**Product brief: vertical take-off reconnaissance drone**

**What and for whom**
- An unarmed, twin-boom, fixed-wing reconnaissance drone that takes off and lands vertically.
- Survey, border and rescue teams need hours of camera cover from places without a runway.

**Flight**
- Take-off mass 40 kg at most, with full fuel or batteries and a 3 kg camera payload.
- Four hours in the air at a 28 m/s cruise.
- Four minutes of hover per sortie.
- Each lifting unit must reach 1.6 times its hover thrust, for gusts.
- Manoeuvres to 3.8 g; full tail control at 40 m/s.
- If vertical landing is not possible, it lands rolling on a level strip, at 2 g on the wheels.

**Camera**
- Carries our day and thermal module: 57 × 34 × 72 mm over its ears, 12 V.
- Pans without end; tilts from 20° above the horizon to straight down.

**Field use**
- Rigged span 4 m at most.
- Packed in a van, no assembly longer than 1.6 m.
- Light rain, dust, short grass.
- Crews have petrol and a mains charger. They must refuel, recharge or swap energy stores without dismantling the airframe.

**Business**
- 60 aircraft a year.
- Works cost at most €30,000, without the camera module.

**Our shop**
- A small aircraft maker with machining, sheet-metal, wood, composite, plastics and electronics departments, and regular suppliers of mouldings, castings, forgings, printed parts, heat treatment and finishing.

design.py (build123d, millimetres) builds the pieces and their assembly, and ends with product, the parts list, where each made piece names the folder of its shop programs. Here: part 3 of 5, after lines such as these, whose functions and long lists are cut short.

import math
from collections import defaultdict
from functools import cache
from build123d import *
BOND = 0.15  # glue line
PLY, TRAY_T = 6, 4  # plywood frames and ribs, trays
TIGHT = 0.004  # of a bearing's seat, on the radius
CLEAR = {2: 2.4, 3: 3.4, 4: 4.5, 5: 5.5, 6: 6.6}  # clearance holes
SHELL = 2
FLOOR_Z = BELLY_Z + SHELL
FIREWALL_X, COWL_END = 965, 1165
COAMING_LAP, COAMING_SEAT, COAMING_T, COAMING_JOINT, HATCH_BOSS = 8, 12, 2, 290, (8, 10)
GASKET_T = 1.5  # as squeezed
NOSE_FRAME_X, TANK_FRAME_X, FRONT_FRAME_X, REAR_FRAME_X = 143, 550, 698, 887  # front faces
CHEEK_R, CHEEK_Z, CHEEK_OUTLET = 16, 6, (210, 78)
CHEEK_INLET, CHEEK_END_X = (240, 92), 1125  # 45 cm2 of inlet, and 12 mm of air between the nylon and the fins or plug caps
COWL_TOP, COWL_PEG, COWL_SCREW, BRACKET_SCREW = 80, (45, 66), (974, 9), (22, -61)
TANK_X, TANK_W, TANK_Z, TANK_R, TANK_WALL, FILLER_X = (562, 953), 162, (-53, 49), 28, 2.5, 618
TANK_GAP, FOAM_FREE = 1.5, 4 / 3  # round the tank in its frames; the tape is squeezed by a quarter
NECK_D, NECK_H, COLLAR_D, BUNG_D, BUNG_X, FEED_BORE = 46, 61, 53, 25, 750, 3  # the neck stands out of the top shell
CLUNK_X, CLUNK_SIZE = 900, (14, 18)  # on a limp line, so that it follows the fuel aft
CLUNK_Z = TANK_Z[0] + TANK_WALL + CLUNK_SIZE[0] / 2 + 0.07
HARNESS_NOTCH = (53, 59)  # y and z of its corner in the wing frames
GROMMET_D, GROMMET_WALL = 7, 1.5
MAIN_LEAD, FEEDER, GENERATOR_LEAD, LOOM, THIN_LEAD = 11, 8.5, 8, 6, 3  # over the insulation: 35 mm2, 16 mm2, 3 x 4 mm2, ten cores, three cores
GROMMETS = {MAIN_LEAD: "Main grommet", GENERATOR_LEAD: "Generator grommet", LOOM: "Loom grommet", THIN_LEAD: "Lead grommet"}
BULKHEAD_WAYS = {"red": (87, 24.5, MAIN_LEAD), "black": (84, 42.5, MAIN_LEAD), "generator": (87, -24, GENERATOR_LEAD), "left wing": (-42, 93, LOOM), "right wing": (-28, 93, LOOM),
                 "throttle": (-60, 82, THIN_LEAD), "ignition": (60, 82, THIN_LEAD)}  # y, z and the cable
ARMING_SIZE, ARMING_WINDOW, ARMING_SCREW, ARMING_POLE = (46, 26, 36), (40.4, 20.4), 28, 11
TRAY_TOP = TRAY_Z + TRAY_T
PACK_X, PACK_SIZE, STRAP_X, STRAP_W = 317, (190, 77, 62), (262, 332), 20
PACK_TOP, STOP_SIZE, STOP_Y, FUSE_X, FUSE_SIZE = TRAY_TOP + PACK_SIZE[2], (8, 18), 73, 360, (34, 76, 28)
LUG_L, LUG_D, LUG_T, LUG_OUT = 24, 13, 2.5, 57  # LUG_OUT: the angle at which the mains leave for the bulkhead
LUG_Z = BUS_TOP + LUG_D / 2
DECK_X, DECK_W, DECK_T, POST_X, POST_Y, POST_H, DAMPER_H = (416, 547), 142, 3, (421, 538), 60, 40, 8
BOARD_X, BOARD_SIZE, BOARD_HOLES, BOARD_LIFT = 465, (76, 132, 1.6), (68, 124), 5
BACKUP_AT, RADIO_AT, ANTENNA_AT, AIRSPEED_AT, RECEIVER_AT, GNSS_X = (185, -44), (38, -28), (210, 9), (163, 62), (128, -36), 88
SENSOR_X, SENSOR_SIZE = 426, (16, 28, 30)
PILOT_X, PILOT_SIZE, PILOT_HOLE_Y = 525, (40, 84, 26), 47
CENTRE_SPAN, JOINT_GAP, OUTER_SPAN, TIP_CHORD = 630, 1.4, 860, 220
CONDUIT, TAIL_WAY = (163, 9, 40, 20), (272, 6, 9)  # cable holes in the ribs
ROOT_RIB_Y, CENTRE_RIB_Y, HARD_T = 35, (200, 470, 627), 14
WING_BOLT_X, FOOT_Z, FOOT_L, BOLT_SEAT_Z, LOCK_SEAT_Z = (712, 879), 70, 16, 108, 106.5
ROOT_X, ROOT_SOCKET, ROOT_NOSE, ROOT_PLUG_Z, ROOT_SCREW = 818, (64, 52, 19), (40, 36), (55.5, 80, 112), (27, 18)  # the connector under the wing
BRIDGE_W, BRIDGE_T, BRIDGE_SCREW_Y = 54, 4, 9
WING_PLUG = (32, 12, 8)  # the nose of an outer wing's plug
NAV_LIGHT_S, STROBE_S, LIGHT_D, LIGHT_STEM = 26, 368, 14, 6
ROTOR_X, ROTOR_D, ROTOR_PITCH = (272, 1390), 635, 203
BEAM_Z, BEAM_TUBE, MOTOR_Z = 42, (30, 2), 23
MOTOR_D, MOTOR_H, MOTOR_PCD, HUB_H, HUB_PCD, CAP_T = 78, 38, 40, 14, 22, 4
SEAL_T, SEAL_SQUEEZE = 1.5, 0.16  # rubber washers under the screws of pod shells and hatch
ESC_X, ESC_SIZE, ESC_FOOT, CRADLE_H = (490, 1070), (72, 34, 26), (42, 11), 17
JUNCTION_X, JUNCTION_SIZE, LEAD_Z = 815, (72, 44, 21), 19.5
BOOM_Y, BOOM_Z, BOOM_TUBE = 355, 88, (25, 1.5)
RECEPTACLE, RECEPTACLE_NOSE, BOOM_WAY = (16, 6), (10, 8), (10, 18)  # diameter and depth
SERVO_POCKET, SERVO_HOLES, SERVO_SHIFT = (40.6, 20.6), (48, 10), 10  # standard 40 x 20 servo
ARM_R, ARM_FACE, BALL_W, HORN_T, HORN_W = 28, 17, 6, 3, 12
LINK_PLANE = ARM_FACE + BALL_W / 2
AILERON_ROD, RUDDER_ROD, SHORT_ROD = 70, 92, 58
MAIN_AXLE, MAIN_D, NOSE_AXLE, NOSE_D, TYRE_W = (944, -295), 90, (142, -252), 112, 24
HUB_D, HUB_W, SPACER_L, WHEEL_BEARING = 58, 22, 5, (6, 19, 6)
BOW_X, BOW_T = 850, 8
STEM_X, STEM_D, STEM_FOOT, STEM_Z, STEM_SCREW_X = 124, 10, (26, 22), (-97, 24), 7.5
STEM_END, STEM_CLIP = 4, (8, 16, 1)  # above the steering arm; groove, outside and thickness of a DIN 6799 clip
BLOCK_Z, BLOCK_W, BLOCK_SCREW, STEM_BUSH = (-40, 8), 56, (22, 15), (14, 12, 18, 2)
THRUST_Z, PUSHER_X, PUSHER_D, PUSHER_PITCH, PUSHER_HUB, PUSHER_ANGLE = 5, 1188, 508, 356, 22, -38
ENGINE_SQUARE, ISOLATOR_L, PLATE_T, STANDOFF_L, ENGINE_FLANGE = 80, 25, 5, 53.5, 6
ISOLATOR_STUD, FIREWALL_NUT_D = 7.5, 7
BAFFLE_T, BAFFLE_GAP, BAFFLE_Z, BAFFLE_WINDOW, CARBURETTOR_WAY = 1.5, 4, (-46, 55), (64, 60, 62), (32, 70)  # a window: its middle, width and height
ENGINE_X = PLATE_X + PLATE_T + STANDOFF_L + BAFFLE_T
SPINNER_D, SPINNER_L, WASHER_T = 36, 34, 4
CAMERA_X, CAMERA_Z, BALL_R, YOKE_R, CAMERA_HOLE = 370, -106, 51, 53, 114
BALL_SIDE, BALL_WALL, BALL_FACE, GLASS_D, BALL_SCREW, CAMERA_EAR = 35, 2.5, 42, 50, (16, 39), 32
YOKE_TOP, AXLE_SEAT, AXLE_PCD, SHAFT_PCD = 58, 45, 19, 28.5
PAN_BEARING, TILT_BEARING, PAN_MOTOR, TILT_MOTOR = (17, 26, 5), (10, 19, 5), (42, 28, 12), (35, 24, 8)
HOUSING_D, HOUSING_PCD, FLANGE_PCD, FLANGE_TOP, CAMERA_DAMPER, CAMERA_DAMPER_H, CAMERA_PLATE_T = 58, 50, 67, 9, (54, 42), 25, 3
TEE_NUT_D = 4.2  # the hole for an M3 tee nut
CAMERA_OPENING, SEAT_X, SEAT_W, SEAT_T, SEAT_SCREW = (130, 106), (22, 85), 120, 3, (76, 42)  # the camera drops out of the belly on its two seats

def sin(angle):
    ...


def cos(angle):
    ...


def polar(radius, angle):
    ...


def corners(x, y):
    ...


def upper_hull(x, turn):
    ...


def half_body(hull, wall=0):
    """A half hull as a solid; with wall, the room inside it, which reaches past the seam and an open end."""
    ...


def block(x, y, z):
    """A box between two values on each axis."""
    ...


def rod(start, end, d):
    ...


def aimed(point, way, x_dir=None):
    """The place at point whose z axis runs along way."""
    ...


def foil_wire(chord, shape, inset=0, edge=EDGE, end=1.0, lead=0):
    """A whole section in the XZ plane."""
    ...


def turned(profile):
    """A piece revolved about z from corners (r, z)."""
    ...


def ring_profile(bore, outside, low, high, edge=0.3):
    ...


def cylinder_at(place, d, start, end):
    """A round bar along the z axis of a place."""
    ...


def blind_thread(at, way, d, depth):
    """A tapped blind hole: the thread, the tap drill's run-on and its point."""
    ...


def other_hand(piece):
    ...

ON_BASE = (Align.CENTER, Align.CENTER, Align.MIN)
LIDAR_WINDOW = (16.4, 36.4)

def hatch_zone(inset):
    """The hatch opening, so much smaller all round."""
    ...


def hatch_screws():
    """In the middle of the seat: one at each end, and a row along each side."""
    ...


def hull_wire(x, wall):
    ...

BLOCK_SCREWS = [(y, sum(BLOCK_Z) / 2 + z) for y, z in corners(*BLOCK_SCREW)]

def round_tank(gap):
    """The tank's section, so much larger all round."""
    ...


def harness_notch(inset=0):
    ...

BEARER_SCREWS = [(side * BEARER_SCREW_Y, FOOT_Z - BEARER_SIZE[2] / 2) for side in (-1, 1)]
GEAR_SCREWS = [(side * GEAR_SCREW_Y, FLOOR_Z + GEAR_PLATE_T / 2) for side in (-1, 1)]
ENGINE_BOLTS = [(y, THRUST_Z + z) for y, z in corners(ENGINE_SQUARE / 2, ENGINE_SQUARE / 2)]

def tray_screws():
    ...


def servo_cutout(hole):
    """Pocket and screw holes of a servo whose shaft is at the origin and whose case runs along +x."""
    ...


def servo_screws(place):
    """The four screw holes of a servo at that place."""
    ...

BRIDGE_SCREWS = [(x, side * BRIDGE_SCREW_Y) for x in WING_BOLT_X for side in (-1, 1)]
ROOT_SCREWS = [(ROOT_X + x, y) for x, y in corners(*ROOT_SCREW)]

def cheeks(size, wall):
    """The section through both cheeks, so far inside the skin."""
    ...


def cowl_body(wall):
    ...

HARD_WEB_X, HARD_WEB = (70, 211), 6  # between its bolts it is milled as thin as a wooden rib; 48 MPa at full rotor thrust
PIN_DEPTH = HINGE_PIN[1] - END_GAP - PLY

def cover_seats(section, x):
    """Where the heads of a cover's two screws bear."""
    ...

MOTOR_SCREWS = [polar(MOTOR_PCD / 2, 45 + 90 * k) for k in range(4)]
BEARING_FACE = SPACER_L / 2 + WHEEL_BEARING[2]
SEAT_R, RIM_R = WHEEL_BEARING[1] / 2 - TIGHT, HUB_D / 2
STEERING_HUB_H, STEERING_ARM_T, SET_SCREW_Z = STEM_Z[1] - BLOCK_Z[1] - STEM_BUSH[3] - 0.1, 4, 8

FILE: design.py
def make_steering_arm():  # its top is on the origin
    with BuildPart() as arm:
        with BuildSketch():
            Circle(10)
            with Locations((0, ARM_R / 2)):
                SlotCenterToCenter(ARM_R, 11, rotation=90)
            fillet([v for v in vertices() if 5 < v.Y < 12], 6)
        extrude(amount=-STEERING_ARM_T)
        with Locations((0, 0, -STEERING_HUB_H)):
            Cylinder(10, STEERING_HUB_H, align=ON_BASE)
        Cylinder(STEM_D / 2 + 0.02, 40, mode=Mode.SUBTRACT)
        with Locations((0, ARM_R)):
            Cylinder(1.5, 20, mode=Mode.SUBTRACT)
        add(rod((0, 0, -SET_SCREW_Z), (12, 0, -SET_SCREW_Z), 4), mode=Mode.SUBTRACT)
    return arm.part


# ================================================================ engine mount
def make_engine_plate():  # about the thrust line
    with BuildPart() as plate:
        with BuildSketch(Plane.YZ):
            RectangleRounded(ENGINE_SQUARE + 20, ENGINE_SQUARE + 20, 10)
            with Locations((-SHORT_ROD - SERVO_SHIFT, 0)):
                RectangleRounded(60, 34, 6)
            RectangleRounded(64, 56, 14, mode=Mode.SUBTRACT)
            with Locations(Pos(-SHORT_ROD, 0) * Rot(0, 0, 180)):
                add(servo_cutout(3), mode=Mode.SUBTRACT)
            with GridLocations(ENGINE_SQUARE, ENGINE_SQUARE, 2, 2):
                Circle(CLEAR[5] / 2, mode=Mode.SUBTRACT)
        extrude(amount=PLATE_T)
    return plate.part


def make_baffle():  # closes the cowl ahead of the engine, so that the air from the cheeks goes through the fins
    wall = SHELL + BAFFLE_GAP
    with BuildPart() as baffle:
        with BuildSketch(Plane.YZ):
            add([Face(Plane.YZ.offset(ENGINE_X).to_local_coords(hull_wire(ENGINE_X, wall))), cheeks(CHEEK_INLET, wall)])
            with Locations((0, sum(BAFFLE_Z) / 2)):
                Rectangle(300, BAFFLE_Z[1] - BAFFLE_Z[0], mode=Mode.INTERSECT)
            with Locations((-BAFFLE_WINDOW[0], THRUST_Z), (BAFFLE_WINDOW[0], THRUST_Z)):
                RectangleRounded(*BAFFLE_WINDOW[1:], 10, mode=Mode.SUBTRACT)
            with Locations((0, THRUST_Z)):
                RectangleRounded(*CARBURETTOR_WAY, 8, mode=Mode.SUBTRACT)
            with Locations(*ENGINE_BOLTS):
                Circle(CLEAR[5] / 2, mode=Mode.SUBTRACT)
        extrude(amount=BAFFLE_T)
    return baffle.part


STANDOFF = ring_profile(5.5, 12, 0, STANDOFF_L, 0.4)
PROP_WASHER = ring_profile(10.2, 42, 0, WASHER_T, 0.5)
SPINNER_THREAD, SPINNER_HOLE_Z = 18, 26


def spinner_side(count):
    """Points of the elliptic ogive, from its skirt to its tip."""
    return [(round(SPINNER_D / 2 * cos(90 * k / count), 6), 4 + (SPINNER_L - 4) * sin(90 * k / count)) for k in range(count + 1)]


def make_engine_standoff():
    return turned(STANDOFF)


def make_propeller_washer():
    return turned(PROP_WASHER)


def make_spinner_nut():
    with BuildPart() as nut:
        with BuildSketch(Plane.XZ):
            with BuildLine():
                Polyline((0, SPINNER_L), (0, 0), (SPINNER_D / 2, 0), spinner_side(15)[0])
                Spline(*spinner_side(15))
            make_face()
        revolve(axis=Axis.Z)
        add(blind_thread((0, 0, 0), (0, 0, 1), 10, SPINNER_THREAD - 3), mode=Mode.SUBTRACT)
        add(rod((0, -20, SPINNER_HOLE_Z), (0, 20, SPINNER_HOLE_Z), 4), mode=Mode.SUBTRACT)  # tommy bar
    return nut.part


# ================================================================ camera ball; the pan pieces stand on the top of the yoke
def make_camera_doubler():
    x, y = SEAT_SCREW
    with BuildPart() as doubler:
        with BuildSketch():
            with Locations((x, 0)):
                RectangleRounded(20, 2 * y + 22, 6)
            with Locations((x, -y), (x, y)):
                Circle(TEE_NUT_D / 2, mode=Mode.SUBTRACT)
        extrude(amount=PLY)
    return doubler.part


def make_camera_seat():  # laps the belly from outside and carries two dampers
    with BuildPart() as seat:
        with BuildSketch():
            with Locations((sum(SEAT_X) / 2, 0)):
                RectangleRounded(SEAT_X[1] - SEAT_X[0], SEAT_W, 3)
            Circle(CAMERA_HOLE / 2, mode=Mode.SUBTRACT)
            for (x, y), d in ((CAMERA_DAMPER, CLEAR[4]), (SEAT_SCREW, CLEAR[3])):
                with Locations((x, -y), (x, y)):
                    Circle(d / 2, mode=Mode.SUBTRACT)
        extrude(amount=-SEAT_T)
    return seat.part


def make_camera_plate():
    x, y = CAMERA_DAMPER
    with BuildPart() as plate:
        with BuildSketch():
            RectangleRounded(2 * x + 18, 2 * y + 18, 9)
            Circle(HOUSING_D / 2 - 3.85, mode=Mode.SUBTRACT)
            with Locations(*corners(x, y)):
                Circle(CLEAR[4] / 2, mode=Mode.SUBTRACT)
            with PolarLocations(FLANGE_PCD / 2, 4, 45):
                Circle(1.5, mode=Mode.SUBTRACT)
            with Locations((x - 3, 0)):
                SlotOverall(56, 14, rotation=90, mode=Mode.SUBTRACT)
        extrude(amount=CAMERA_PLATE_T)
    return plate.part


PAN_SEAT, TILT_SEAT, TILT_JOURNAL = PAN_BEARING[1] / 2 - TIGHT, TILT_BEARING[1] / 2 - TIGHT, TILT_BEARING[0] / 2 + TIGHT
PAN_HOUSING = [(22.4, 0.6), (24.6, 0.6), (25, 1), (25, 4), (37.5, 4), (37.5, FLANGE_TOP), (HOUSING_D / 2, FLANGE_TOP), (HOUSING_D / 2, 26.6), (HOUSING_D / 2 - 0.4, 27), (21.45, 27), (21.05, 26.6), (21.05, 13),
               (19, 13), (19, 11.5), (12, 11.5), (12, 10), (PAN_SEAT, 10), (PAN_SEAT, 4.9), (13.4, 4.5), (22, 4.5), (22, 1)]
PAN_LID = [(12, 25.5), (20.6, 25.5), (21, 25.9), (21, 27), (HOUSING_D / 2, 27), (HOUSING_D / 2, 33), (13.4, 33), (PAN_SEAT, 32.6), (PAN_SEAT, 28), (12, 28)]
PAN_CAP = [(21, 33), (HOUSING_D / 2, 33), (HOUSING_D / 2, 41), (HOUSING_D / 2 - 0.5, 41.5), (22, 41.5), (22, 44.5), (21.5, 45), (6.3, 45), (6.3, 42.5), (19.5, 42.5), (19.5, 34.5)]
PAN_SHAFT = [(4, 0), (17.5, 0), (18, 0.5), (18, 2.5), (17.5, 3), (9.75, 3), (9.75, 5), (8.5, 5), (8.5, 38.2), (7.7, 39), (6.6, 39), (6.6, 18), (4, 18)]
PAN_NUT = [(8.5, 33), (9.75, 33), (9.75, 33.4), (13.6, 33.4), (14, 33.8), (14, 37.6), (13.6, 38), (8.5, 38)]
LID_SCREW_Z, SLIP_RING_SCREW, SLIP_RING_TOP, LEAD_HOLE_L, PAN_THREAD_END = 41.5, 9.5, 47, 11, 31.7


def make_pan_housing():
    with BuildPart() as housing:
        add(turned(PAN_HOUSING))
        with PolarLocations(FLANGE_PCD / 2, 4, 45):
            Cylinder(CLEAR[3] / 2, 20, mode=Mode.SUBTRACT)
        add([blind_thread((*polar(HOUSING_PCD / 2, 90 * k), 27), (0, 0, -1), 3, 8) for k in range(4)], mode=Mode.SUBTRACT)
        add(aimed((HOUSING_D / 2, 0, 12), (-1, 0, 0)) * turned([(0, -1), (1.75, -1), (1.75, LEAD_HOLE_L), (0, LEAD_HOLE_L + 1.05)]), mode=Mode.SUBTRACT)  # the motor's lead
    return housing.part


def make_pan_lid():
    with BuildPart() as lid:
        add(turned(PAN_LID))
        with PolarLocations(HOUSING_PCD / 2, 4):
            Cylinder(CLEAR[3] / 2, 100, mode=Mode.SUBTRACT)
    return lid.part


def make_pan_cap():
    with BuildPart() as cap:
        add(turned(PAN_CAP))
        with PolarLocations(HOUSING_PCD / 2, 4):
            Cylinder(CLEAR[3] / 2, 100, mode=Mode.SUBTRACT)
        with PolarLocations(SLIP_RING_SCREW, 2, 90):
            Cylinder(1, 100, mode=Mode.SUBTRACT)
        with Locations((-16, 0)):
            Cylinder(2, 100, mode=Mode.SUBTRACT)  # the encoder's lead
    return cap.part


def make_pan_shaft():
    with BuildPart() as shaft:
        add(turned(PAN_SHAFT))
        with Locations((0, 0, 3)):
            with PolarLocations(SHAFT_PCD / 2, 3):
                CounterSinkHole(CLEAR[3] / 2, 3.36, 3, 90)
    return shaft.part


def make_pan_nut():  # M17 x 1, with two holes for a pin spanner
    with BuildPart() as nut:
        add(turned(PAN_NUT))
        with PolarLocations(11.6, 2):
            Cylinder(1, 100, mode=Mode.SUBTRACT)
    return nut.part


def make_yoke():  # about the middle of the ball
    gap = BALL_SIDE + 1
    with BuildPart() as yoke:
        with BuildSketch(Plane.XZ):
            with BuildLine():
                Polyline((0, -YOKE_R), (0, YOKE_TOP), (YOKE_R - 2, YOKE_TOP), (YOKE_R, YOKE_TOP - 2), (YOKE_R, 0))
                RadiusArc((YOKE_R, 0), (0, -YOKE_R), YOKE_R)
            make_face()
        revolve(axis=Axis.Z)
        with BuildSketch(Plane.XZ):
            Circle(BALL_R + 1)
            with Locations((0, -30)):
                Rectangle(2 * YOKE_R + 10, 90)
        extrude(amount=gap, both=True, mode=Mode.SUBTRACT)
        for side in (-1, 1):  # seats of the tilt axles
            face = aimed((0, side * AXLE_SEAT, 0), (0, side, 0), (0, 0, -1))
            with Locations(face):
                Cylinder(13.2, 10, align=ON_BASE, mode=Mode.SUBTRACT)
                Cylinder(6.1, 30, mode=Mode.SUBTRACT)
                with PolarLocations(AXLE_PCD / 2, 3):
                    Cylinder(0.85, 16, mode=Mode.SUBTRACT)
            with BuildSketch(Plane.XY.offset(YOKE_TOP)):  # lightening pockets and the cable's way
                with Locations((side * 38, 0)):
                    RectangleRounded(16, 44, 6)
            extrude(amount=-10, mode=Mode.SUBTRACT)
        add(rod((0, gap + 4.5, 3), (0, gap + 4.5, YOKE_TOP), 5), mode=Mode.SUBTRACT)
        add(block((-2.5, 2.5), (-4, gap + 4.5), (YOKE_TOP - 4, YOKE_TOP)), mode=Mode.SUBTRACT)
        add(block((-2.5, 2.5), (gap - 3, gap + 4.5), (YOKE_TOP - 5, YOKE_TOP)), mode=Mode.SUBTRACT)
        with Locations((0, 0, YOKE_TOP)):
            with PolarLocations(SHAFT_PCD / 2, 3):
                Cylinder(2, 11, mode=Mode.SUBTRACT)
    return yoke.part


TILT_HUB = [(17.55, 20), (21.6, 20), (22, 20.4), (22, BALL_SIDE - BALL_WALL), (20, BALL_SIDE - BALL_WALL), (20, BALL_SIDE - 0.4), (19.6, BALL_SIDE), (9.9, BALL_SIDE),
            (TILT_SEAT, BALL_SIDE - 0.4), (TILT_SEAT, 29.5), (8.5, 29.5), (8.5, 28.5), (16.5, 28.5), (16.5, 28), (17.55, 28)]
TILT_SHOULDER, TILT_SPIGOT = (28, 29.5), 8
TILT_SLEEVE = [(TILT_SPIGOT / 2, 20), (4.6, 20), (5, 20.4), (5, TILT_SHOULDER[0]), (6, TILT_SHOULDER[0]), (6, TILT_SHOULDER[1]), (TILT_JOURNAL, TILT_SHOULDER[1]), (TILT_JOURNAL, 34.1),
               (4.7, 34.4), (TILT_SPIGOT / 2 + 0.3, 34.4), (TILT_SPIGOT / 2, 34.1)]
TILT_AXLE = [(3, 20.2), (3.6, 20.2), (TILT_SPIGOT / 2 - 0.02, 21), (TILT_SPIGOT / 2 - 0.02, 34.5), (6, 34.5), (6, AXLE_SEAT), (13, AXLE_SEAT), (13, AXLE_SEAT + 2.5),
             (12.5, AXLE_SEAT + 3), (0, AXLE_SEAT + 3), (0, AXLE_SEAT + 0.8), (3, AXLE_SEAT - 1)]
AXLE_WAY_Z = BALL_SIDE + 5.5


def make_tilt_hub():
    return turned(TILT_HUB)


def make_tilt_sleeve():  # pressed into the bearing before the ball is shut; it centres the rotor or the encoder's ring, which is bonded against its shoulder
    return turned(TILT_SLEEVE)


def make_tilt_axle():  # hollow, for the camera's cable
    with BuildPart() as axle_:
        add(turned(TILT_AXLE))
        with PolarLocations(AXLE_PCD / 2, 3):
            Cylinder(1.2, 120, mode=Mode.SUBTRACT)
        add(rod((0, 0, AXLE_WAY_Z), (-8, 0, AXLE_WAY_Z), 5), mode=Mode.SUBTRACT)
    return axle_.part


def ball_body(inset=0):
    with BuildPart() as ball:
        Sphere(BALL_R - inset, rotation=(90, 0, 0))
        add(block((-BALL_FACE + 1.6 * inset, 60), (inset - BALL_SIDE, BALL_SIDE - inset), (-60, 60)), mode=Mode.INTERSECT)
    return ball.part


def ball_half(way):
    """The front (-1) or rear half; they close on the tilt hubs."""
    with BuildPart() as half:
        add(ball_body())
        add(ball_body(BALL_WALL), mode=Mode.SUBTRACT)
        for y, z in corners(*BALL_SCREW):  # screw bosses
            add(rod((-40, y, z), (40, y, z), 8) & ball_body(1))
        if way < 0:
            for side in (-1, 1):
                add(rod((-45, 0, side * CAMERA_EAR), (-10, 0, side * CAMERA_EAR), 8) & ball_body(1))
        add(block((0, 60) if way > 0 else (-60, 0), (-60, 60), (-60, 60)), mode=Mode.INTERSECT)
        add(rod((0, -60, 0), (0, 60, 0), 40.1), mode=Mode.SUBTRACT)
        for y, z in corners(*BALL_SCREW):
            add([rod((-1, y, z), (5, y, z), 2.5), rod((3, y, z), (40, y, z), 5)] if way > 0 else rod((-9, y, z), (1, y, z), 1.7), mode=Mode.SUBTRACT)
        if way < 0:
            add([rod((-19, 0, side * CAMERA_EAR), (0, 0, side * CAMERA_EAR), 1.7) for side in (-1, 1)], mode=Mode.SUBTRACT)
            add([rod((-50, 0, 0), (2.1 - BALL_FACE, 0, 0), GLASS_D + 0.6), rod((-50, 0, 0), (-30, 0, 0), GLASS_D - 5)], mode=Mode.SUBTRACT)
    return half.part


def make_ball_front():
    return ball_half(-1)


def make_ball_rear():
    return ball_half(1)


# ================================================================ bought units, to catalogue sizes
def propeller(diameter, pitch, hub_d, hub_h, widest):
    """Two blades on a hub that stands on z = 0; turning anticlockwise about z it pulls along +z."""
    plan = [(0.04, 0.4, 0.5), (0.12, 0.52, 0.26), (0.2, 0.8, 0.14), (0.3, 0.98, 0.1), (0.42, 1, 0.09), (0.56, 0.9, 0.08), (0.7, 0.74, 0.08), (0.84, 0.55, 0.08), (0.94, 0.36, 0.08), (1, 0.12, 0.12)]
    sections = []
    for share, width, thick in plan:
        r, chord = share * diameter / 2, width * widest
        twist = min(math.degrees(math.atan(pitch / (2 * math.pi * r))), 110 * share)
        sections.append(Pos(r, 0, hub_h / 2) * Rot(twist, 0, 0) * Rot(0, 0, -90) * foil_wire(chord, (thick, 0.03), edge=0.3, lead=-0.42 * chord))
    blade = Solid.make_loft(sections)
    with BuildPart() as screw:
        Cylinder(hub_d / 2, hub_h, align=ON_BASE)
        add([blade, Rot(0, 0, 180) * blade])
        Cylinder(5.05, 3 * hub_h, mode=Mode.SUBTRACT)
    return screw.part


@cache
def make_rotor_ccw():
    with BuildPart() as rotor:
        add(propeller(ROTOR_D, ROTOR_PITCH, 38, HUB_H, 58))
        with PolarLocations(HUB_PCD / 2, 2):
            Cylinder(2.1, 60, mode=Mode.SUBTRACT)
    return rotor.part


def make_rotor_cw():
    return other_hand(make_rotor_ccw())


def make_pusher_propeller():  # turns anticlockwise seen from behind, so that its nut tightens
    return other_hand(propeller(PUSHER_D, PUSHER_PITCH, 46, PUSHER_HUB, 44))


def make_lift_motor_stator():  # stands on z = 0; the rotor is on top
    with BuildPart() as stator:
        add(turned([(5.05, 0), (28, 0), (28, 7), (12, 7), (12, 9), (MOTOR_D / 2 - 6, 9), (MOTOR_D / 2 - 6, 27), (5.05, 27)]))
        with Locations(*MOTOR_SCREWS):
            Cylinder(2, 15, mode=Mode.SUBTRACT)
    return stator.part


def make_lift_motor_bell():
    r = MOTOR_D / 2
    with BuildPart() as bell:
        add(turned([(0, 2), (5, 2), (5, 27.1), (9, 27.1), (9, 28.5), (r - 5, 28.5), (r - 5, 8), (r, 8), (r, 31), (r - 4, 34), (18, 34), (18, MOTOR_H), (5, MOTOR_H), (5, MOTOR_H + 8), (0, MOTOR_H + 8)]))
        with Locations((0, 0, MOTOR_H)):
            with PolarLocations(HUB_PCD / 2, 2):
                Cylinder(2, 17, mode=Mode.SUBTRACT)
            with PolarLocations(27, 8, 22.5):
                Cylinder(4, 20, mode=Mode.SUBTRACT)  # cooling
    return bell.part


def make_motor_controller():
    long, wide, high = ESC_SIZE
    with BuildPart() as controller:
        Box(long, wide, high, align=ON_BASE)
        Box(2 * ESC_FOOT[0] + 10, wide, 2, align=ON_BASE)
        with Locations((0, 0, high)):
            with GridLocations(0, 4.6, 1, 7):
                Box(long, 3, high, mode=Mode.SUBTRACT)
        with Locations(*corners(*ESC_FOOT)):
            Cylinder(1.7, 10, mode=Mode.SUBTRACT)
    return controller.part


def make_pod_junction():  # its foot is hollowed to the beam
    with BuildPart() as junction:
        with Locations((0, 0, 10)):
            Box(*JUNCTION_SIZE, align=ON_BASE)
        Cylinder(BEAM_TUBE[0] / 2 + 0.1, JUNCTION_SIZE[0] + 2, rotation=(0, 90, 0), mode=Mode.SUBTRACT)
    return junction.part


def make_servo_case():  # the lugs bear on z = 0
    with BuildPart() as case:
        with BuildSketch(Plane.XY.offset(-27)):
            with Locations((SERVO_SHIFT, 0)):
                RectangleRounded(40, 20, 1.5)
        extrude(amount=37)
        with BuildSketch():
            with Locations((SERVO_SHIFT, 0)):
                RectangleRounded(54, 18, 2)
                with GridLocations(*SERVO_HOLES, 2, 2):
                    Circle(1.7, mode=Mode.SUBTRACT)
        extrude(amount=2.5)
        Cylinder(6.5, 12.8, align=ON_BASE)
        Cylinder(3.05, 20, align=ON_BASE, mode=Mode.SUBTRACT)
    return case.part


def lever(shaft_d, shaft_from):
    """A shaft along z with an arm along +x."""
    with BuildPart() as arm:
        with BuildSketch(Plane.XY.offset(ARM_FACE)):
            Circle(6)
            with Locations((ARM_R / 2, 0)):
                SlotCenterToCenter(ARM_R, 8)
            with Locations((ARM_R, 0)):
                Circle(1.5, mode=Mode.SUBTRACT)
        extrude(amount=-4)
        add(rod((0, 0, shaft_from), (0, 0, ARM_FACE - 1), shaft_d))
    return arm.part


def make_servo_arm():
    return lever(6, 0.2)


def make_link_ball():
    with BuildPart() as ball:
        Sphere(3.4)
        Cylinder(2.4, BALL_W)
        Box(10, 10, BALL_W, mode=Mode.INTERSECT)
        Cylinder(1.55, 10, mode=Mode.SUBTRACT)
    return ball.part


def pushrod(length):
    with BuildPart() as link:
        add(rod((0, 0, 0), (length, 0, 0), 3))
        for x, way in ((0, 1), (length, -1)):
            add(rod((x + 4 * way, 0, 0), (x + 18 * way, 0, 0), 5))
            with Locations((x, 0)):
                Cylinder(5, 3.6)
                Sphere(3.45, mode=Mode.SUBTRACT)
    return link.part


def make_aileron_rod():
    return pushrod(AILERON_ROD)


def make_ruddervator_rod():
    return pushrod(RUDDER_ROD)


def make_short_rod():
    return pushrod(SHORT_ROD)


def make_engine():  # flat twin; its mounting face is at x = 0
    with BuildPart() as engine:
        with BuildSketch(Plane.YZ):
            Circle(32)
            for turn in (45, 135):
                SlotCenterToCenter(ENGINE_SQUARE * math.sqrt(2), 16, rotation=turn)
            with GridLocations(ENGINE_SQUARE, ENGINE_SQUARE, 2, 2):
                Circle(CLEAR[5] / 2, mode=Mode.SUBTRACT)
        extrude(amount=ENGINE_FLANGE)
        add(aimed((0, 0, 0), (1, 0, 0)) * turned([(0, 0), (28, 0), (28, 76), (23, 81), (23, 115), (0, 115)]))
        fins = [point for k in range(8) for point in ((20, 32 + 6 * k), (31, 32 + 6 * k), (31, 34 + 6 * k), (20, 34 + 6 * k))]
        for x, side in ((44, -1), (56, 1)):
            add(aimed((x, 0, 0), (0, side, 0)) * turned([(0, 0), (20, 0), *fins, (20, 80), (8, 82), (8, 106), (0, 106)]))  # cylinder, head and plug cap
        add([block((-28, 0), (-13, 13), (-13, 13)), rod((-15, 0, 0), (-15, 0, 30), 22)])  # carburettor
        add(rod((-15, 0, 12), (-15, 0, 31), 16), mode=Mode.SUBTRACT)
        add(rod((-29, 0, 0), (-2, 0, 0), 5.1), mode=Mode.SUBTRACT)
        add(rod((20, 0, 0), (116, 0, 0), 15.1), mode=Mode.SUBTRACT)
    return engine.part


def make_muffler():
    with BuildPart() as muffler:
        with BuildSketch(Plane.YZ.offset(20)):
            with Locations((0, -44)):
                SlotOverall(66, 22)
        extrude(amount=50)
        for side in (-1, 1):
            add(rod((50 + 6 * side, 25 * side, -40), (50 + 6 * side, 25 * side, -20.05), 10))
            add(rod((60, 24 * side, -41), (COWL_END - ENGINE_X + 2, 24 * side, -41), 11))
            add(rod((72, 24 * side, -41), (130, 24 * side, -41), 9), mode=Mode.SUBTRACT)
    return muffler.part


CRANK_END = PUSHER_X - ENGINE_X


def make_crankshaft():  # along z
    end = CRANK_END + PUSHER_HUB + WASHER_T + SPINNER_THREAD - 5
    return turned([(0, 20.2), (7.5, 20.2), (7.5, 115.2), (22, 115.2), (22, CRANK_END), (5, CRANK_END), (5, end - 1), (4, end), (0, end)])


def make_throttle_lever():
    with BuildPart() as throttle:
        add(lever(5, 13))
        add(rod((0, 0, ARM_FACE - 1), (0, 0, 50), 5))
    return throttle.part


def make_generator_stator():
    return turned(ring_profile(46, 69, 90, 111))


def make_generator_rotor():
    return turned([(22, 116), (35.5, 116), (35.5, 89), (40, 89), (40, 119), (38, 121), (22, 121)])


def bobbin(d, length, thread, depth):
    """A rubber mount with a tapped hole in each face."""
    return turned([(thread / 2, 0), (d / 2, 0), (d / 2, length), (thread / 2, length), (thread / 2, length - depth), (0, length - depth), (0, depth), (thread / 2, depth)])


def make_engine_isolator():  # M5 stud below, M5 hole above; it is screwed in and out from behind the firewall
    return turned([(0, -ISOLATOR_STUD), (2.5, -ISOLATOR_STUD), (2.5, 0), (10, 0), (10, ISOLATOR_L), (2.5, ISOLATOR_L), (2.5, ISOLATOR_L - 10), (0, ISOLATOR_L - 10)])

def make_firewall_nut():  # M5, its flange under z = 0
    r = FIREWALL_NUT_D / 2 + 0.02
    return turned([(2.5, -1.5), (6, -1.5), (6, 0), (r, 0), (r, 5), (r - 0.5, 5.5), (2.5, 5.5)])


def make_camera_damper():
    return bobbin(15, CAMERA_DAMPER_H, 4, 8)


def make_deck_damper():  # M3 stud below, M3 hole above
    return turned([(0, -6), (1.5, -6), (1.5, 0), (5, 0), (5, DAMPER_H), (1.5, DAMPER_H), (1.5, 2), (0, 2)])


def hex_post(length, flats=5.5, d=3):
    with BuildPart() as post:
        with BuildSketch():
            RegularPolygon(flats / 2, 6, major_radius=False)
            Circle(d / 2, mode=Mode.SUBTRACT)
        extrude(amount=length)
    return post.part


def make_deck_post():
    return hex_post(POST_H)


def make_board_spacer():
    return turned(ring_profile(3.2, 6, 0, BOARD_LIFT, 0.1))


def case(size, radius=3):
    """The housing of an electronic unit, standing on z = 0."""
    with BuildPart() as unit:
        Box(*size, align=ON_BASE)
        fillet(edges().filter_by(Axis.Z), radius)
    return unit.part


def make_battery_pack():
    with BuildPart() as pack:
        Box(*PACK_SIZE, align=ON_BASE)
        fillet(edges().filter_by(Axis.X), 4)
    return pack.part


def make_battery_strap():
    wide, high = 2 * PACK_SIZE[1] + 0.2, PACK_SIZE[2] + TRAY_T
    with BuildPart() as strap:
        with BuildSketch(Plane.YZ):
            with Locations((0, high / 2)):
                RectangleRounded(wide + 3, high + 3, 2)
                Rectangle(wide, high, mode=Mode.SUBTRACT)
        extrude(amount=STRAP_W / 2, both=True)
    return strap.part


def make_autopilot():
    with BuildPart() as unit:
        add(case((*PILOT_SIZE[:2], 14)))
        add(case((38, 38, PILOT_SIZE[2])))
        add(case((12, 2 * PILOT_HOLE_Y + 10, 3)))
        with Locations((0, -PILOT_HOLE_Y), (0, PILOT_HOLE_Y)):
            Cylinder(1.7, 10, mode=Mode.SUBTRACT)
    return unit.part


def make_positioning_receiver():
    return turned([(0, 0), (25, 0), (25, 9), (20, 15), (0, 15)])


def make_airspeed_sensor():
    return case((18, 24, 10))


def make_pitot_tube():
    return turned([(1, 0), (2, 0), (2, 30), (1.3, 34), (1, 34)])


def make_static_port():  # its head lies on z = 0
    return turned([(0.5, -7), (2, -7), (2, 0), (5, 0), (4, 0.6), (0.5, 0.6)])


def make_compass():
    return case((24, 14, 6), 2)


def make_pilot_receiver():
    return case((24, 36, 10))


def make_backup_battery():
    return case((54, 32, 22))


def make_data_radio():
    return case((46, 62, 16))


def make_generator_controller():
    return case((46, 62, 20))


def make_antenna():
    return case((100, 12, 3), 2)


def make_ignition_unit():
    return case((54, 28, 19))


def make_current_sensor():  # the black main runs through it
    with BuildPart() as sensor:
        add(case(SENSOR_SIZE))
        add(rod((-20, 0, LUG_Z - TRAY_TOP), (20, 0, LUG_Z - TRAY_TOP), MAIN_LEAD + 2), mode=Mode.SUBTRACT)
    return sensor.part


def make_height_sensor():  # its lenses look along -z through the belly
    with BuildPart() as sensor:
        add(case((22, 44, 14)))
        add(Pos(0, 0, -3.5) * case((LIDAR_WINDOW[0] - 0.4, LIDAR_WINDOW[1] - 0.4, 4), 3.5))
        with Locations((0, -8, -3.5), (0, 8, -3.5)):
            Cylinder(5.5, 2, mode=Mode.SUBTRACT)
    return sensor.part


def make_arming_socket():  # with its plug in, whose grip stands out along -z
    with BuildPart() as socket:
        add([case(ARMING_SIZE), case((2 * ARMING_SCREW + 10, ARMING_SIZE[1], 7))])
        add(Pos(0, 0, -12) * case((ARMING_WINDOW[0] - 0.4, ARMING_WINDOW[1] - 0.4, 13), 4))
        with Locations((-ARMING_SCREW, 0), (ARMING_SCREW, 0)):
            Cylinder(1.5, 20, mode=Mode.SUBTRACT)
    return socket.part


def make_toggle_switch():
    with BuildPart() as switch:
        add(block((-6.5, 6.5), (-4, 4), (-12, -SHELL)))
        add(turned([(0, -3), (3, -3), (3, 5), (1.35, 5), (1.6, 13.5), (0, 14.8)]))
    return switch.part


def make_switch_nut():
    return hex_post(2, 8, 6)


def make_cable_lug():
    with BuildPart() as lug:
        with BuildSketch():
            Circle(6)
            Rectangle(12, 9, align=(Align.MIN, Align.CENTER))
            Circle(2.65, mode=Mode.SUBTRACT)
        extrude(amount=1.5)
        add(rod((9, 0, 4.5), (20, 0, 4.5), 9))
    return lug.part


def make_main_lug():
    with BuildPart() as lug:
        with BuildSketch():
            Circle(LUG_D / 2)
            Rectangle(12, LUG_D - 2, align=(Align.MIN, Align.CENTER))
            Circle(3.2, mode=Mode.SUBTRACT)
        extrude(amount=LUG_T)
        add([rod((10, 0, LUG_D / 2), (LUG_L, 0, LUG_D / 2), LUG_D), block((9, 13), (-4, 4), (0, 4))])
    return lug.part


def make_branch_fuses():  # its tab lies on a terminal
    with BuildPart() as holder:
        with BuildSketch():
            Circle(6)
            Rectangle(18, 12, align=(Align.MIN, Align.CENTER))
            Circle(2.65, mode=Mode.SUBTRACT)
        extrude(amount=2)
        add(Pos(28, 0, 0) * case((24, 20, 16)))
    return holder.part


EXPANDED = [(0, -12), (BUNG_D / 2 - 0.5, -12), (BUNG_D / 2 + 0.9, -9), (BUNG_D / 2 + 0.9, 0)]  # a rubber plug in the tank's wall


def make_tank_bung():  # a nipple inside for the clunk's line, an elbow outside for the feed
    with BuildPart() as bung:
        add(turned([*EXPANDED, (16, 0), (16, 3), (4, 3), (4, 9), (0, 9)]))
        add([rod((0, 0, -20), (0, 0, -11), 4.4), rod((0, 0, 6), (0, -14, 6), 4.4)])
        add([rod((0, 0, -20), (0, 0, 7.6), FEED_BORE), rod((0, 0, 6), (0, -14, 6), FEED_BORE - 0.2)], mode=Mode.SUBTRACT)
    return bung.part


def make_filler_cap():  # a quarter turn of its bar frees it
    with BuildPart() as cap:
        add(turned([*EXPANDED, (21, 0), (21, 2), (19, 4), (0, 4)]))
        add(block((-15, 15), (-2.5, 2.5), (3, 7)))
    return cap.part


def make_filler_collar():  # drawn free: it is squeezed between the tank's neck and the top shell
    bore, rim = NECK_D / 2 - 0.55, COLLAR_D / 2 + 0.5
    return turned([(bore, -14), (rim - 1, -14), (rim, -12), (rim, -1), (rim - 1, 0), (bore, 0)])


def make_fuel_clunk():
    return turned(ring_profile(2, CLUNK_SIZE[0], 0, CLUNK_SIZE[1], 0.9))


def make_grommet(bore, hole):  # its flange lies on z = 0, its lip under the wall
    r = hole / 2
    return turned([(bore / 2, -PLY - 1), (r - 0.4, -PLY - 1), (r + 0.3, -PLY), (r, -PLY), (r, 0), (r + 1.5, 0), (r + 1.5, 1), (bore / 2, 1)])


def make_bulkhead_grommet(cable_d):
    return make_grommet(cable_d, cable_d + 2 * GROMMET_WALL)


def make_hatch_gasket():  # drawn free, and punched for the bosses
    with BuildPart() as gasket:
        add(half_body(upper_hull, SHELL + GASKET_T * (1 - FOAM_FREE)) & hatch_zone(0.7))
        add(hatch_zone(COAMING_SEAT - 0.1), mode=Mode.SUBTRACT)
        add(half_body(upper_hull, SHELL + GASKET_T), mode=Mode.SUBTRACT)
        add([cylinder_at(screw, HATCH_BOSS[0] + 0.2, -8, 2) for screw in hatch_screws()], mode=Mode.SUBTRACT)
    return gasket.part


def make_heat_shield():  # lines the cowl round both cylinders and under the muffler
    with BuildPart() as shield:
        add(cowl_body(SHELL + 0.05))
        add(cowl_body(SHELL + 0.85), mode=Mode.SUBTRACT)
        add(block((ENGINE_X + 5, COWL_END - 1), (-130, 130), (-80, CHEEK_Z + CHEEK_INLET[1] / 2)), mode=Mode.INTERSECT)
    return shield.part


def make_tank_tape():
    with BuildPart() as tape:
        with BuildSketch(Plane.YZ):
            add(round_tank(TANK_GAP))
            add(round_tank(TANK_GAP * (1 - FOAM_FREE)), mode=Mode.SUBTRACT)
        extrude(amount=PLY)
    return tape.part


def make_edge_strip():  # lines a harness notch
    with BuildPart() as strip:
        with BuildSketch(Plane.YZ):
            add(harness_notch())
            add(harness_notch(1), mode=Mode.SUBTRACT)
            Rectangle(HARNESS_NOTCH[0] + 30, FOOT_Z + 5, align=Align.MIN, mode=Mode.INTERSECT)
        extrude(amount=PLY / 2, both=True)
    return strip.part


def make_stem_collar():  # keeps the nose wheel's spray out
    return turned(ring_profile(12.6, 26, 0, 10, 0.8))


def make_sealing_washer():
    return turned(ring_profile(3, 7, 0, SEAL_T, 0.1))


def make_main_fuse():
    return case(FUSE_SIZE, 5)


def make_root_socket():  # hangs from z = 0
    with BuildPart() as socket:
        add(Pos(0, 0, -ROOT_SOCKET[2]) * case(ROOT_SOCKET))
        with BuildSketch():
            RectangleRounded(ROOT_NOSE[0] + 1.2, ROOT_NOSE[1] + 1.2, 4)
        extrude(amount=ROOT_PLUG_Z[0] - FOOT_Z - 0.5, mode=Mode.SUBTRACT)
        with Locations(*corners(*ROOT_SCREW)):
            Cylinder(1.5, 16, mode=Mode.SUBTRACT)
    return socket.part


def make_root_plug():  # between the root ribs; it mates as the wing is lowered, on floating contacts
    tip, low, high = ROOT_PLUG_Z
    with BuildPart() as plug_:
        add(Pos(0, 0, tip) * case((*ROOT_NOSE, low - tip), 4))
        chamfer(edges().group_by(Axis.Z)[0], 2)
        add(Pos(0, 0, low) * case((56, 2 * (ROOT_RIB_Y - BOND) - HARD_WEB, high - low)))
    return plug_.part


def make_wing_connector():  # its face is on y = 0
    with BuildPart() as connector:
        with BuildSketch(Plane.XZ):
            RectangleRounded(CONDUIT[2] - 0.2, CONDUIT[3] - 0.2, 6)
        extrude(amount=16)
        with BuildSketch(Plane.XZ):
            RectangleRounded(WING_PLUG[0] + 0.8, WING_PLUG[1] + 0.8, 3)
        extrude(amount=WING_PLUG[2] + 0.5, mode=Mode.SUBTRACT)
    return connector.part


def make_wing_plug():  # along z; it mates as the outer wing slides home
    with BuildPart() as plug_:
        add(Pos(0, 0, -JOINT_GAP - WING_PLUG[2]) * case((*WING_PLUG[:2], JOINT_GAP + WING_PLUG[2] + 1)))
        chamfer(edges().group_by(Axis.Z)[0], 1)
        add(case((CONDUIT[2] - 0.2, CONDUIT[3] - 0.2, 14), 6))
    return plug_.part


def make_boom_plug():  # it mates as the boom slides home; the boom's cross hole clocks it
    r, mouth = BOOM_TUBE[0] / 2 - BOOM_TUBE[1] - 0.05, RECEPTACLE_NOSE[0] / 2 + 0.3
    return turned([(0, RECEPTACLE_NOSE[1] + 0.5), (mouth, RECEPTACLE_NOSE[1] + 0.5), (mouth, 1), (mouth + 1, 0), (r, 0), (r, 19.5), (r - 0.5, 20), (0, 20)])


def make_boom_receptacle():
    r, nose = RECEPTACLE[0] / 2 - 0.05, RECEPTACLE_NOSE[0] / 2
    return turned([(0, -RECEPTACLE[1]), (r - 0.5, -RECEPTACLE[1]), (r, 0.5 - RECEPTACLE[1]), (r, -0.2), (nose, -0.2), (nose, RECEPTACLE_NOSE[1] - 1), (nose - 1, RECEPTACLE_NOSE[1]), (0, RECEPTACLE_NOSE[1])])


def make_light():
    with BuildPart() as light:
        with BuildSketch(Plane.XZ):
            with BuildLine():
                Polyline((0, 5), (0, -4), (LIGHT_STEM / 2, -4), (LIGHT_STEM / 2, 0), (LIGHT_D / 2, 0))
                RadiusArc((LIGHT_D / 2, 0), (0, 5), -7.4)
            make_face()
        revolve(axis=Axis.Z)
    return light.part


def tyre(diameter):
    with BuildPart() as piece:
        with BuildSketch(Plane.XZ):
            Polygon((RIM_R, -TYRE_W / 2), (diameter / 2, -TYRE_W / 2), (diameter / 2, TYRE_W / 2), (RIM_R, TYRE_W / 2), (RIM_R, 4), (RIM_R + 2, 2), (RIM_R + 2, -2), (RIM_R, -4), align=None)
            fillet(vertices().group_by(Axis.X)[-1], TYRE_W / 2 - 2)
        revolve(axis=Axis.Z)
    return piece.part


def make_main_tyre():
    return tyre(MAIN_D)


def make_nose_tyre():
    return tyre(NOSE_D)


def bearing_ring(size, inner):
    bore, outside, width = size
    between = {6: 10.2, 10: 12.9, 17: 19.9}[bore]
    return turned(ring_profile(bore, between, 0, width, 0.1) if inner else ring_profile(between + 0.1, outside, 0, width, 0.2))


def motor_stator(size):
    """A frameless stator: twelve wound teeth in a ring."""
    with BuildPart() as stator:
        with BuildSketch():
            Circle(size[0] / 2)
            Circle(size[1] / 2 + 0.4, mode=Mode.SUBTRACT)
            with PolarLocations(size[1] / 2 + 1.5, 12):
                Rectangle(4, 1.2, mode=Mode.SUBTRACT)
        extrude(amount=size[2])
    return stator.part


def make_pan_stator():
    return motor_stator(PAN_MOTOR)


def make_pan_rotor():  # its sleeve spaces the bearings
    return turned([(8.53, 10), (9.75, 10), (9.75, 13), (PAN_MOTOR[1] / 2, 13), (PAN_MOTOR[1] / 2, 25), (9.75, 25), (9.75, 28), (8.53, 28)])


def make_tilt_stator():
    return motor_stator(TILT_MOTOR)


def make_tilt_rotor():
    return turned(ring_profile(10.06, TILT_MOTOR[1], 0, TILT_MOTOR[2]))


def make_pan_encoder_ring():
    return turned(ring_profile(19, 28, 0, 2))


def make_pan_encoder():
    return turned(ring_profile(14, 38, 0, 1.6, 0.1))


def make_tilt_encoder_ring():
    return turned(ring_profile(10.06, 22, 0, 3))


def make_tilt_encoder():
    return turned(ring_profile(23, TILT_MOTOR[0], 0, 4))


def make_pan_seal():  # drawn free: its lip is 0.3 and its seat 0.1 tight
    return turned([(18.3, 1), (19, 1), (20, 3), (21, 3), (21, 0.6), (22.1, 0.6), (22.1, 4.5), (19, 4.5), (17.7, 1.8)])


def make_slip_ring_body():
    with BuildPart() as ring:
        add(turned([(3.05, 22), (6.25, 22), (6.25, 45), (12, 45), (12, SLIP_RING_TOP), (0, SLIP_RING_TOP), (0, 40), (3.05, 40)]))
        with PolarLocations(SLIP_RING_SCREW, 2, 90):
            Cylinder(1.1, 120, mode=Mode.SUBTRACT)
    return ring.part


def make_slip_ring_rotor():
    return turned([(0, 10), (3.95, 10), (3.95, 21.8), (3, 21.8), (3, 39.8), (0, 39.8)])


def make_camera_module():  # daylight zoom over a thermal core; looks along -x
    with BuildPart() as camera:
        add(block((-24, 20), (-17, 17), (-25, 25)))
        add(block((-10, -8), (-5, 5), (-CAMERA_EAR - 4, CAMERA_EAR + 4)))
        add([rod((-37, 0, 9), (-24, 0, 9), 23), rod((-37, 0, -12), (-24, 0, -12), 17)])
        add([rod((-11, 0, side * CAMERA_EAR), (-7, 0, side * CAMERA_EAR), 2.4) for side in (-1, 1)], mode=Mode.SUBTRACT)
    return camera.part


def make_camera_window():
    return turned(ring_profile(0.6, GLASS_D, 0, 2)[1:5] + [(0, 2), (0, 0)])


def make_cable_sleeve():
    return turned([(2.2, 3.3), (2.48, 3.3), (2.48, 5.4), (2.2, 5.4)])


def make_gimbal_driver():
    return case((22, 36, 7), 2)


# ---------------------------------------------------------------- standard parts
SOCKET_HEAD = {2: (3.8, 1.5), 3: (5.5, 2.5), 4: (7, 3), 5: (8.5, 4), 6: (10, 5)}  # head and key
NUT_SIZE = {3: (5.5, 2.4, 4), 4: (7, 3.2, 5), 6: (10, 5.2, 7)}  # flats, hexagon and whole height


def keyed(profile, key, top, depth):
    with BuildPart() as screw:
        add(turned(profile))
        with BuildSketch(Plane.XY.offset(top)):
            RegularPolygon(key / 2, 6, major_radius=False)
        extrude(amount=-depth, mode=Mode.SUBTRACT)
    return screw.part


def shank(d, length):
    return [(0, -length), (0.38 * d, -length), (d / 2, 0.12 * d - length)]


def make_screw(d, length):  # ISO 4762
    head, key = SOCKET_HEAD[d]
    return keyed([*shank(d, length), (d / 2, 0), (head / 2, 0), (head / 2, 0.9 * d), (0.45 * head, d), (0, d)], key, d, 0.55 * d)


def make_button_screw(d, length):  # ISO 7380
    return keyed([*shank(d, length), (d / 2, 0), (0.95 * d, 0), (0.95 * d, 0.08 * d), (0.75 * d, 0.35 * d), (0.4 * d, 0.55 * d), (0, 0.55 * d)], 0.63 * d, 0.55 * d, 0.35 * d)


def make_countersunk_screw(d, length):  # ISO 10642
    return keyed([*shank(d, length), (d / 2, -0.62 * d), (1.12 * d, 0), (0, 0)], 2, 0, 1.3)


def make_set_screw(d, length):  # ISO 4026
    return keyed([*shank(d, length), (d / 2, 0), (0, 0)], d / 2, 0, 2)


def make_tapping_screw(d, length):
    return keyed([(0, -length), (0.2, -length), (d / 2, 0.8 * d - length), (d / 2, 0), (2.1, 0), (2.1, 1), (1.4, 1.8), (0, 1.8)], 1.5, 1.8, 1)


def make_locknut(d):  # ISO 10511
    flats, hexagon, high = NUT_SIZE[d]
    with BuildPart() as nut:
        with BuildSketch():
            RegularPolygon(flats / 2, 6, major_radius=False)
        extrude(amount=hexagon)
        Cylinder(0.46 * flats, high, align=ON_BASE)
        Cylinder(d / 2, 3 * high, mode=Mode.SUBTRACT)
    return nut.part


def make_insert(d, length):
    return turned(ring_profile(d, d + 1, -length, 0, 0.05))


def make_tee_nut():  # M3, its flange under z = 0
    return turned([(1.5, -1), (5, -1), (5, 0), (TEE_NUT_D / 2, 0), (TEE_NUT_D / 2, 5), (1.5, 5)])


def make_pin(d, length):  # ISO 2338
    r = d / 2
    return turned([(0, 0), (r - 0.4, 0), (r, 0.4), (r, length - 0.4), (r - 0.4, length), (0, length)])


def make_stem_clip():  # DIN 6799, open toward +x
    with BuildPart() as clip:
        with BuildSketch():
            Circle(STEM_CLIP[1] / 2)
            Circle(STEM_CLIP[0] / 2, mode=Mode.SUBTRACT)
            Rectangle(STEM_CLIP[1], 0.85 * STEM_CLIP[0], align=(Align.MIN, Align.CENTER), mode=Mode.SUBTRACT)
        extrude(amount=STEM_CLIP[2])
    return clip.part


# ================================================================ putting it together
WHEELBASE = MAIN_AXLE[0] - NOSE_AXLE[0], NOSE_AXLE[1] - MAIN_AXLE[1]
STANCE = math.degrees(math.atan2(WHEELBASE[1], WHEELBASE[0]) - math.asin((NOSE_D - MAIN_D) / 2 / math.hypot(*WHEELBASE)))  # nose down on its wheels
STAND = Pos(0, 0, MAIN_D / 2 - MAIN_AXLE[0] * sin(STANCE) - MAIN_AXLE[1] * cos(STANCE)) * Rot(0, -STANCE, 0)
UP, DOWN, AFT, AHEAD, OUT, IN = (0, 0, 1), (0, 0, -1), (1, 0, 0), (-1, 0, 0), (0, 1, 0), (0, -1, 0)
FRAME = "airframe"

places, bodies = defaultdict(list), defaultdict(list, {FRAME: []})
joins, joints, loops, drives, cables = [], [], [], [], []


def copies(piece, shape):
    return [place * shape for place in places[piece]]


def join(how, one, *others):
    joins.extend([one, other, how] for other in others)


class Bench:
    """A sub-assembly in axes of its own, with the steps that build it. On the left side everything is mirrored."""

    def __init__(self, name, axes=Location(), side=1):
        self.hand = "right" if side > 0 else "left"
        self.name, self.axes, self.side, self.steps = name.format(self.hand), axes, side, []

    def within(self, axes):
        """The same bench, worked in other axes."""
        inner = Bench(self.name, self.axes * axes, self.side)
        inner.steps = self.steps
        return inner

    def place(self, at):
        plane = Plane(self.axes * at)
        origin, x_dir, z_dir = (Vector(v.X, self.side * v.Y, v.Z) for v in (plane.origin, plane.x_dir, plane.z_dir))
        return STAND * aimed(origin, z_dir, x_dir)

    def point(self, at):
        return [round(v, 4) for v in self.place(Pos(*at)).position]

    def way(self, way):
        return [round(v, 7) for v in Plane(self.place(aimed((0, 0, 0), way))).z_dir]

    def copy(self, piece, at, body=FRAME):
        piece = piece.format(Hand=self.hand.capitalize())
        places[piece].append(self.place(at))
        bodies[body].append(f"{piece}-{len(places[piece])}")
        return bodies[body][-1]

    def step(self, names, way, travel=60):
        self.steps.append({"put": list(names), "from": self.way(way), "travel": travel})

    def follow(self, names, *moves):
        """A step whose way out is several moves, each a direction and a length."""
        self.steps.append({"put": list(names), "path": [[round(v * length, 3) for v in self.way(way)] for way, length in moves]})

    def put(self, piece, at, way, travel=60, body=FRAME, glue=()):
        name = self.copy(piece, at, body)
        self.step([name], way, travel)
        join("glue", name, *glue)
        return name

    def fasten(self, piece, points, way, travel=30, body=FRAME):
        """Screws, nuts or inserts, whose own z points along way; they come from there."""
        # screws that run in metal without a locknut are set with medium thread-locker, which is not listed as a join
        names = [self.copy(piece, aimed(point, way), body) for point in points]
        self.step(names, way, travel)
        return names

    def take(self, group, way, travel):
        self.steps += [{"group": group.name, "steps": group.steps}, {"put": ["@" + group.name], "from": self.way(way), "travel": travel}]

    def hinge(self, name, on, at, axis, span=None):
        joints.append({"name": name, "type": "hinge", "on": on, "moves": name, "at": self.point(at), "axis": self.way(axis), **({"range": list(span)} if span else {})})

    def bearing(self, size, at, way, inner_body, outer_body):
        rings = [self.copy(f"Bearing {size} inner", at, inner_body), self.copy(f"Bearing {size} outer", at, outer_body)]
        self.step(rings, way, 20)
        return rings


def drive(joint, by, rated, peak, speed):
    drives.append({"joint": joint, "by": by, "rated": rated, "peak": peak, "speed": speed, "brake": False})


def fit_servo(bench, joint, at, arm_turn, screw="Screw M3x8"):
    """A servo whose lugs bear at that place; arm_turn is the way its arm points."""
    here = bench.within(at)
    pair = [here.copy("Servo case", Location()), here.copy("Servo arm", Rot(0, 0, arm_turn), f"{joint} servo")]
    here.step(pair, UP, 40)
    here.fasten(screw, [p + (0, 0, 2.5) for p in servo_screws(Location())], UP)
    return pair


def fit_link(bench, joint, rod_piece, at, arm_turn, toward, servo, threaded=0):
    """The pushrod from a servo's arm to a lever of the same length, whose axis lies at toward in the servo's axes."""
    here, first = bench.within(at), Vector(*polar(ARM_R, arm_turn), LINK_PLANE)
    second = first + toward
    link = [here.copy(rod_piece, aimed(first, UP, toward), f"{joint} rod"), here.copy("Link ball", Pos(first), f"{joint} servo"), here.copy("Link ball", Pos(second), joint)]
    if threaded:  # it goes through a frame
        here.follow(link, (-toward, threaded), (UP, 80))
    else:
        here.step(link, UP, 8)
    for point, body in ((first, f"{joint} servo"), (second, joint)):
        here.fasten("Screw M3x10", [point + (0, 0, BALL_W / 2)], UP, 50 if threaded else 11, body)
    here.hinge(f"{joint} servo", FRAME, (0, 0, ARM_FACE), UP)
    here.hinge(f"{joint} rod", f"{joint} servo", first, UP)
    loops.append({"between": [f"{joint} rod", joint], "at": here.point(second), "axis": here.way(UP)})
    drive(joint, servo, 2, 3, 400)


def fit_wheel(bench, joint, tyre_piece, at, on):
    """A wheel on its two bearings, built aside; its axle runs along z of that place."""
    wheel = Bench(joint, bench.axes * at, bench.side)
    hub = wheel.put("Wheel hub", Location(), UP, body=joint)
    join("press", hub, wheel.bearing(626, Pos(0, 0, -BEARING_FACE), DOWN, on, joint)[1])
    wheel.put("Wheel spacer", Pos(0, 0, -SPACER_L / 2), UP, 20, on)
    join("press", hub, wheel.bearing(626, Pos(0, 0, SPACER_L / 2), UP, on, joint)[1])
    wheel.put(tyre_piece, Location(), UP, 30, joint, [hub])
    wheel.hinge(joint, on, (0, 0, 0), UP)
    return wheel


def fit_surface(bench, joint, piece, at, length, droop=0):
    """A control surface with its horn and hinge pins, built aside about the middle of its hinge line."""
    surface = Bench(joint, bench.axes * at, bench.side)
    blade = surface.put(piece, Rot(0, droop, 0) * Rot(90 - 90 * bench.side, 0, 0), UP, body=joint)
    surface.put("Horn", Pos(0, -(BALL_W + HORN_T) / 2, 0), DOWN, 30, joint, [blade])
    for end in (-1, 1):
        surface.put("Hinge pin", aimed((0, end * (length / 2 - PIN_DEPTH), 0), (0, end, 0)), (0, end, 0), 30, joint, [blade])
    return surface


def fit_cover(bench, piece, at, section, x):
    here = bench.within(at)
    here.put(piece, Location(), DOWN, 50)
    here.fasten("Button screw M3x10", cover_seats(section, x), DOWN)


def servo_in_rib(x, y, z):
    """A servo lying in a wing or tail, whose link's plane is at y; its case runs forward."""
    return aimed((x, y - LINK_PLANE, z), OUT, AHEAD)


# ---------------------------------------------------------------- fuselage frames, gear and trays
def build_skeleton():
    bench = Bench("frames")
    tank = bench.put("Tank", Pos(sum(TANK_X) / 2, 0, sum(TANK_Z) / 2), UP)
    frames = []
    for piece, x, bolt_x, way in (("Front wing frame", FRONT_FRAME_X, WING_BOLT_X[0], -1), ("Rear wing frame", REAR_FRAME_X, WING_BOLT_X[1], 1)):
        ring = Bench(piece.lower())
        frames.append(ring.put(piece, Pos(x, 0, 0), UP))
        ring.put("Wing bearer", Pos(bolt_x, 0, FOOT_Z), (-way, 0, 0), 20)
        ring.fasten("Screw M4x16", [(x + PLY * (way > 0), *at) for at in BEARER_SCREWS], (way, 0, 0))
        ring.put("Tank tape", Pos(x, 0, 0), (way, 0, 0), 20, glue=frames[-1:])
        for turn in (0, 180):
            ring.put("Edge strip", Pos(x + PLY / 2, 0, 0) * Rot(0, 0, turn), UP, 30, glue=frames[-1:])
        bench.take(ring, AFT, TANK_X[1] - x + 30)
    clunk = bench.copy("Fuel clunk", aimed((CLUNK_X, 0, CLUNK_Z), AFT))
    bench.follow([clunk], (UP, 20), (AHEAD, CLUNK_X + CLUNK_SIZE[1] / 2 - BUNG_X), (UP, 130))
    join("rests", clunk, tank)
    join("press", tank, bench.put("Tank bung", Pos(BUNG_X, 0, TANK_Z[1]), UP, 40))  # its own screw expands it
    bridge = Bench("socket bridge", Pos(0, 0, FOOT_Z))
    bridge.put("Socket bridge", Location(), UP)
    bridge.put("Root socket", Pos(ROOT_X, 0, 0), DOWN, 20)
    bridge.fasten("Button screw M3x10", [(*at, BRIDGE_T) for at in ROOT_SCREWS], UP)
    bench.take(bridge, UP, 40)
    bench.fasten("Button screw M3x10", [(*at, FOOT_Z + BRIDGE_T) for at in BRIDGE_SCREWS], UP)
    plate = bench.put("Gear plate", Pos(BOW_X, 0, FLOOR_Z), DOWN, 30)
    for x, way in ((FRONT_FRAME_X, AHEAD), (REAR_FRAME_X + PLY, AFT)):
        bench.fasten("Screw M4x16", [(x, *at) for at in GEAR_SCREWS], way)
    wall = Bench("firewall")
    firewall = wall.put("Firewall", Pos(FIREWALL_X - PLY, 0, 0), UP)
    join("press", firewall, *(wall.put("Firewall nut", aimed((FIREWALL_X - PLY, y, z), AFT), AHEAD, 12) for y, z in ENGINE_BOLTS))
    wall.put("Cowl bracket", Pos(FIREWALL_X, 0, FLOOR_Z), AFT)
    wall.fasten("Button screw M4x16", [(FIREWALL_X - PLY, side * BRACKET_SCREW[0], BRACKET_SCREW[1]) for side in (-1, 1)], AHEAD)
    wall.put("Tank pad", aimed((FIREWALL_X - PLY, 0, sum(TANK_Z) / 2), UP, AHEAD), AHEAD, glue=[firewall])
    wall.put("Ignition unit", aimed((FIREWALL_X, 68, 4), AFT, UP), AFT, glue=[firewall])
    bench.take(wall, AFT, 30)
    stop = Bench("tank frame")
    tank_frame = stop.put("Tank frame", Pos(TANK_FRAME_X, 0, 0), UP)
    stop.put("Tank pad", Pos(TANK_FRAME_X + PLY, 0, sum(TANK_Z) / 2), AFT, glue=[tank_frame])
    for piece, side in (("Data radio", -1), ("Generator controller", 1)):
        stop.put(piece, aimed((TANK_FRAME_X, side * RADIO_AT[0], RADIO_AT[1]), AHEAD, UP), AHEAD, glue=[tank_frame])
    for y, z, d in BULKHEAD_WAYS.values():
        join("press", tank_frame, *stop.fasten(GROMMETS[d], [(TANK_FRAME_X, y, z)], AHEAD, 12))
    bench.take(stop, AHEAD, 30)
    nose = Bench("nose frame")
    nose_frame = nose.put("Nose frame", Pos(NOSE_FRAME_X, 0, 0), UP)
    steering_block = nose.put("Steering block", Pos(STEM_X, 0, sum(BLOCK_Z) / 2), AHEAD)
    for z, way in zip(BLOCK_Z, (DOWN, UP)):
        join("press", steering_block, *nose.fasten("Steering bush", [(STEM_X, 0, z)], way, 15))
    nose.fasten("Screw M4x12", [(NOSE_FRAME_X + PLY, y, z) for y, z in BLOCK_SCREWS], AFT)
    bench.take(nose, AHEAD, 30)
    longerons = []
    for side in (1, -1):
        rail = Bench("{} longeron", side=side)
        longerons.append(rail.put("Longeron", Rot(180, 0, 0) if side < 0 else Location(), UP))
        for x, y in tray_screws():
            join("press", longerons[-1], rail.put("Tee nut", Pos(x, y, -PLY / 2), DOWN, 10))
        bench.take(rail, (0, side, 0), 40)
        join("glue", longerons[-1], nose_frame, tank_frame, *frames)
    return bench, [nose_frame, tank_frame, *frames, firewall], longerons, plate, tank
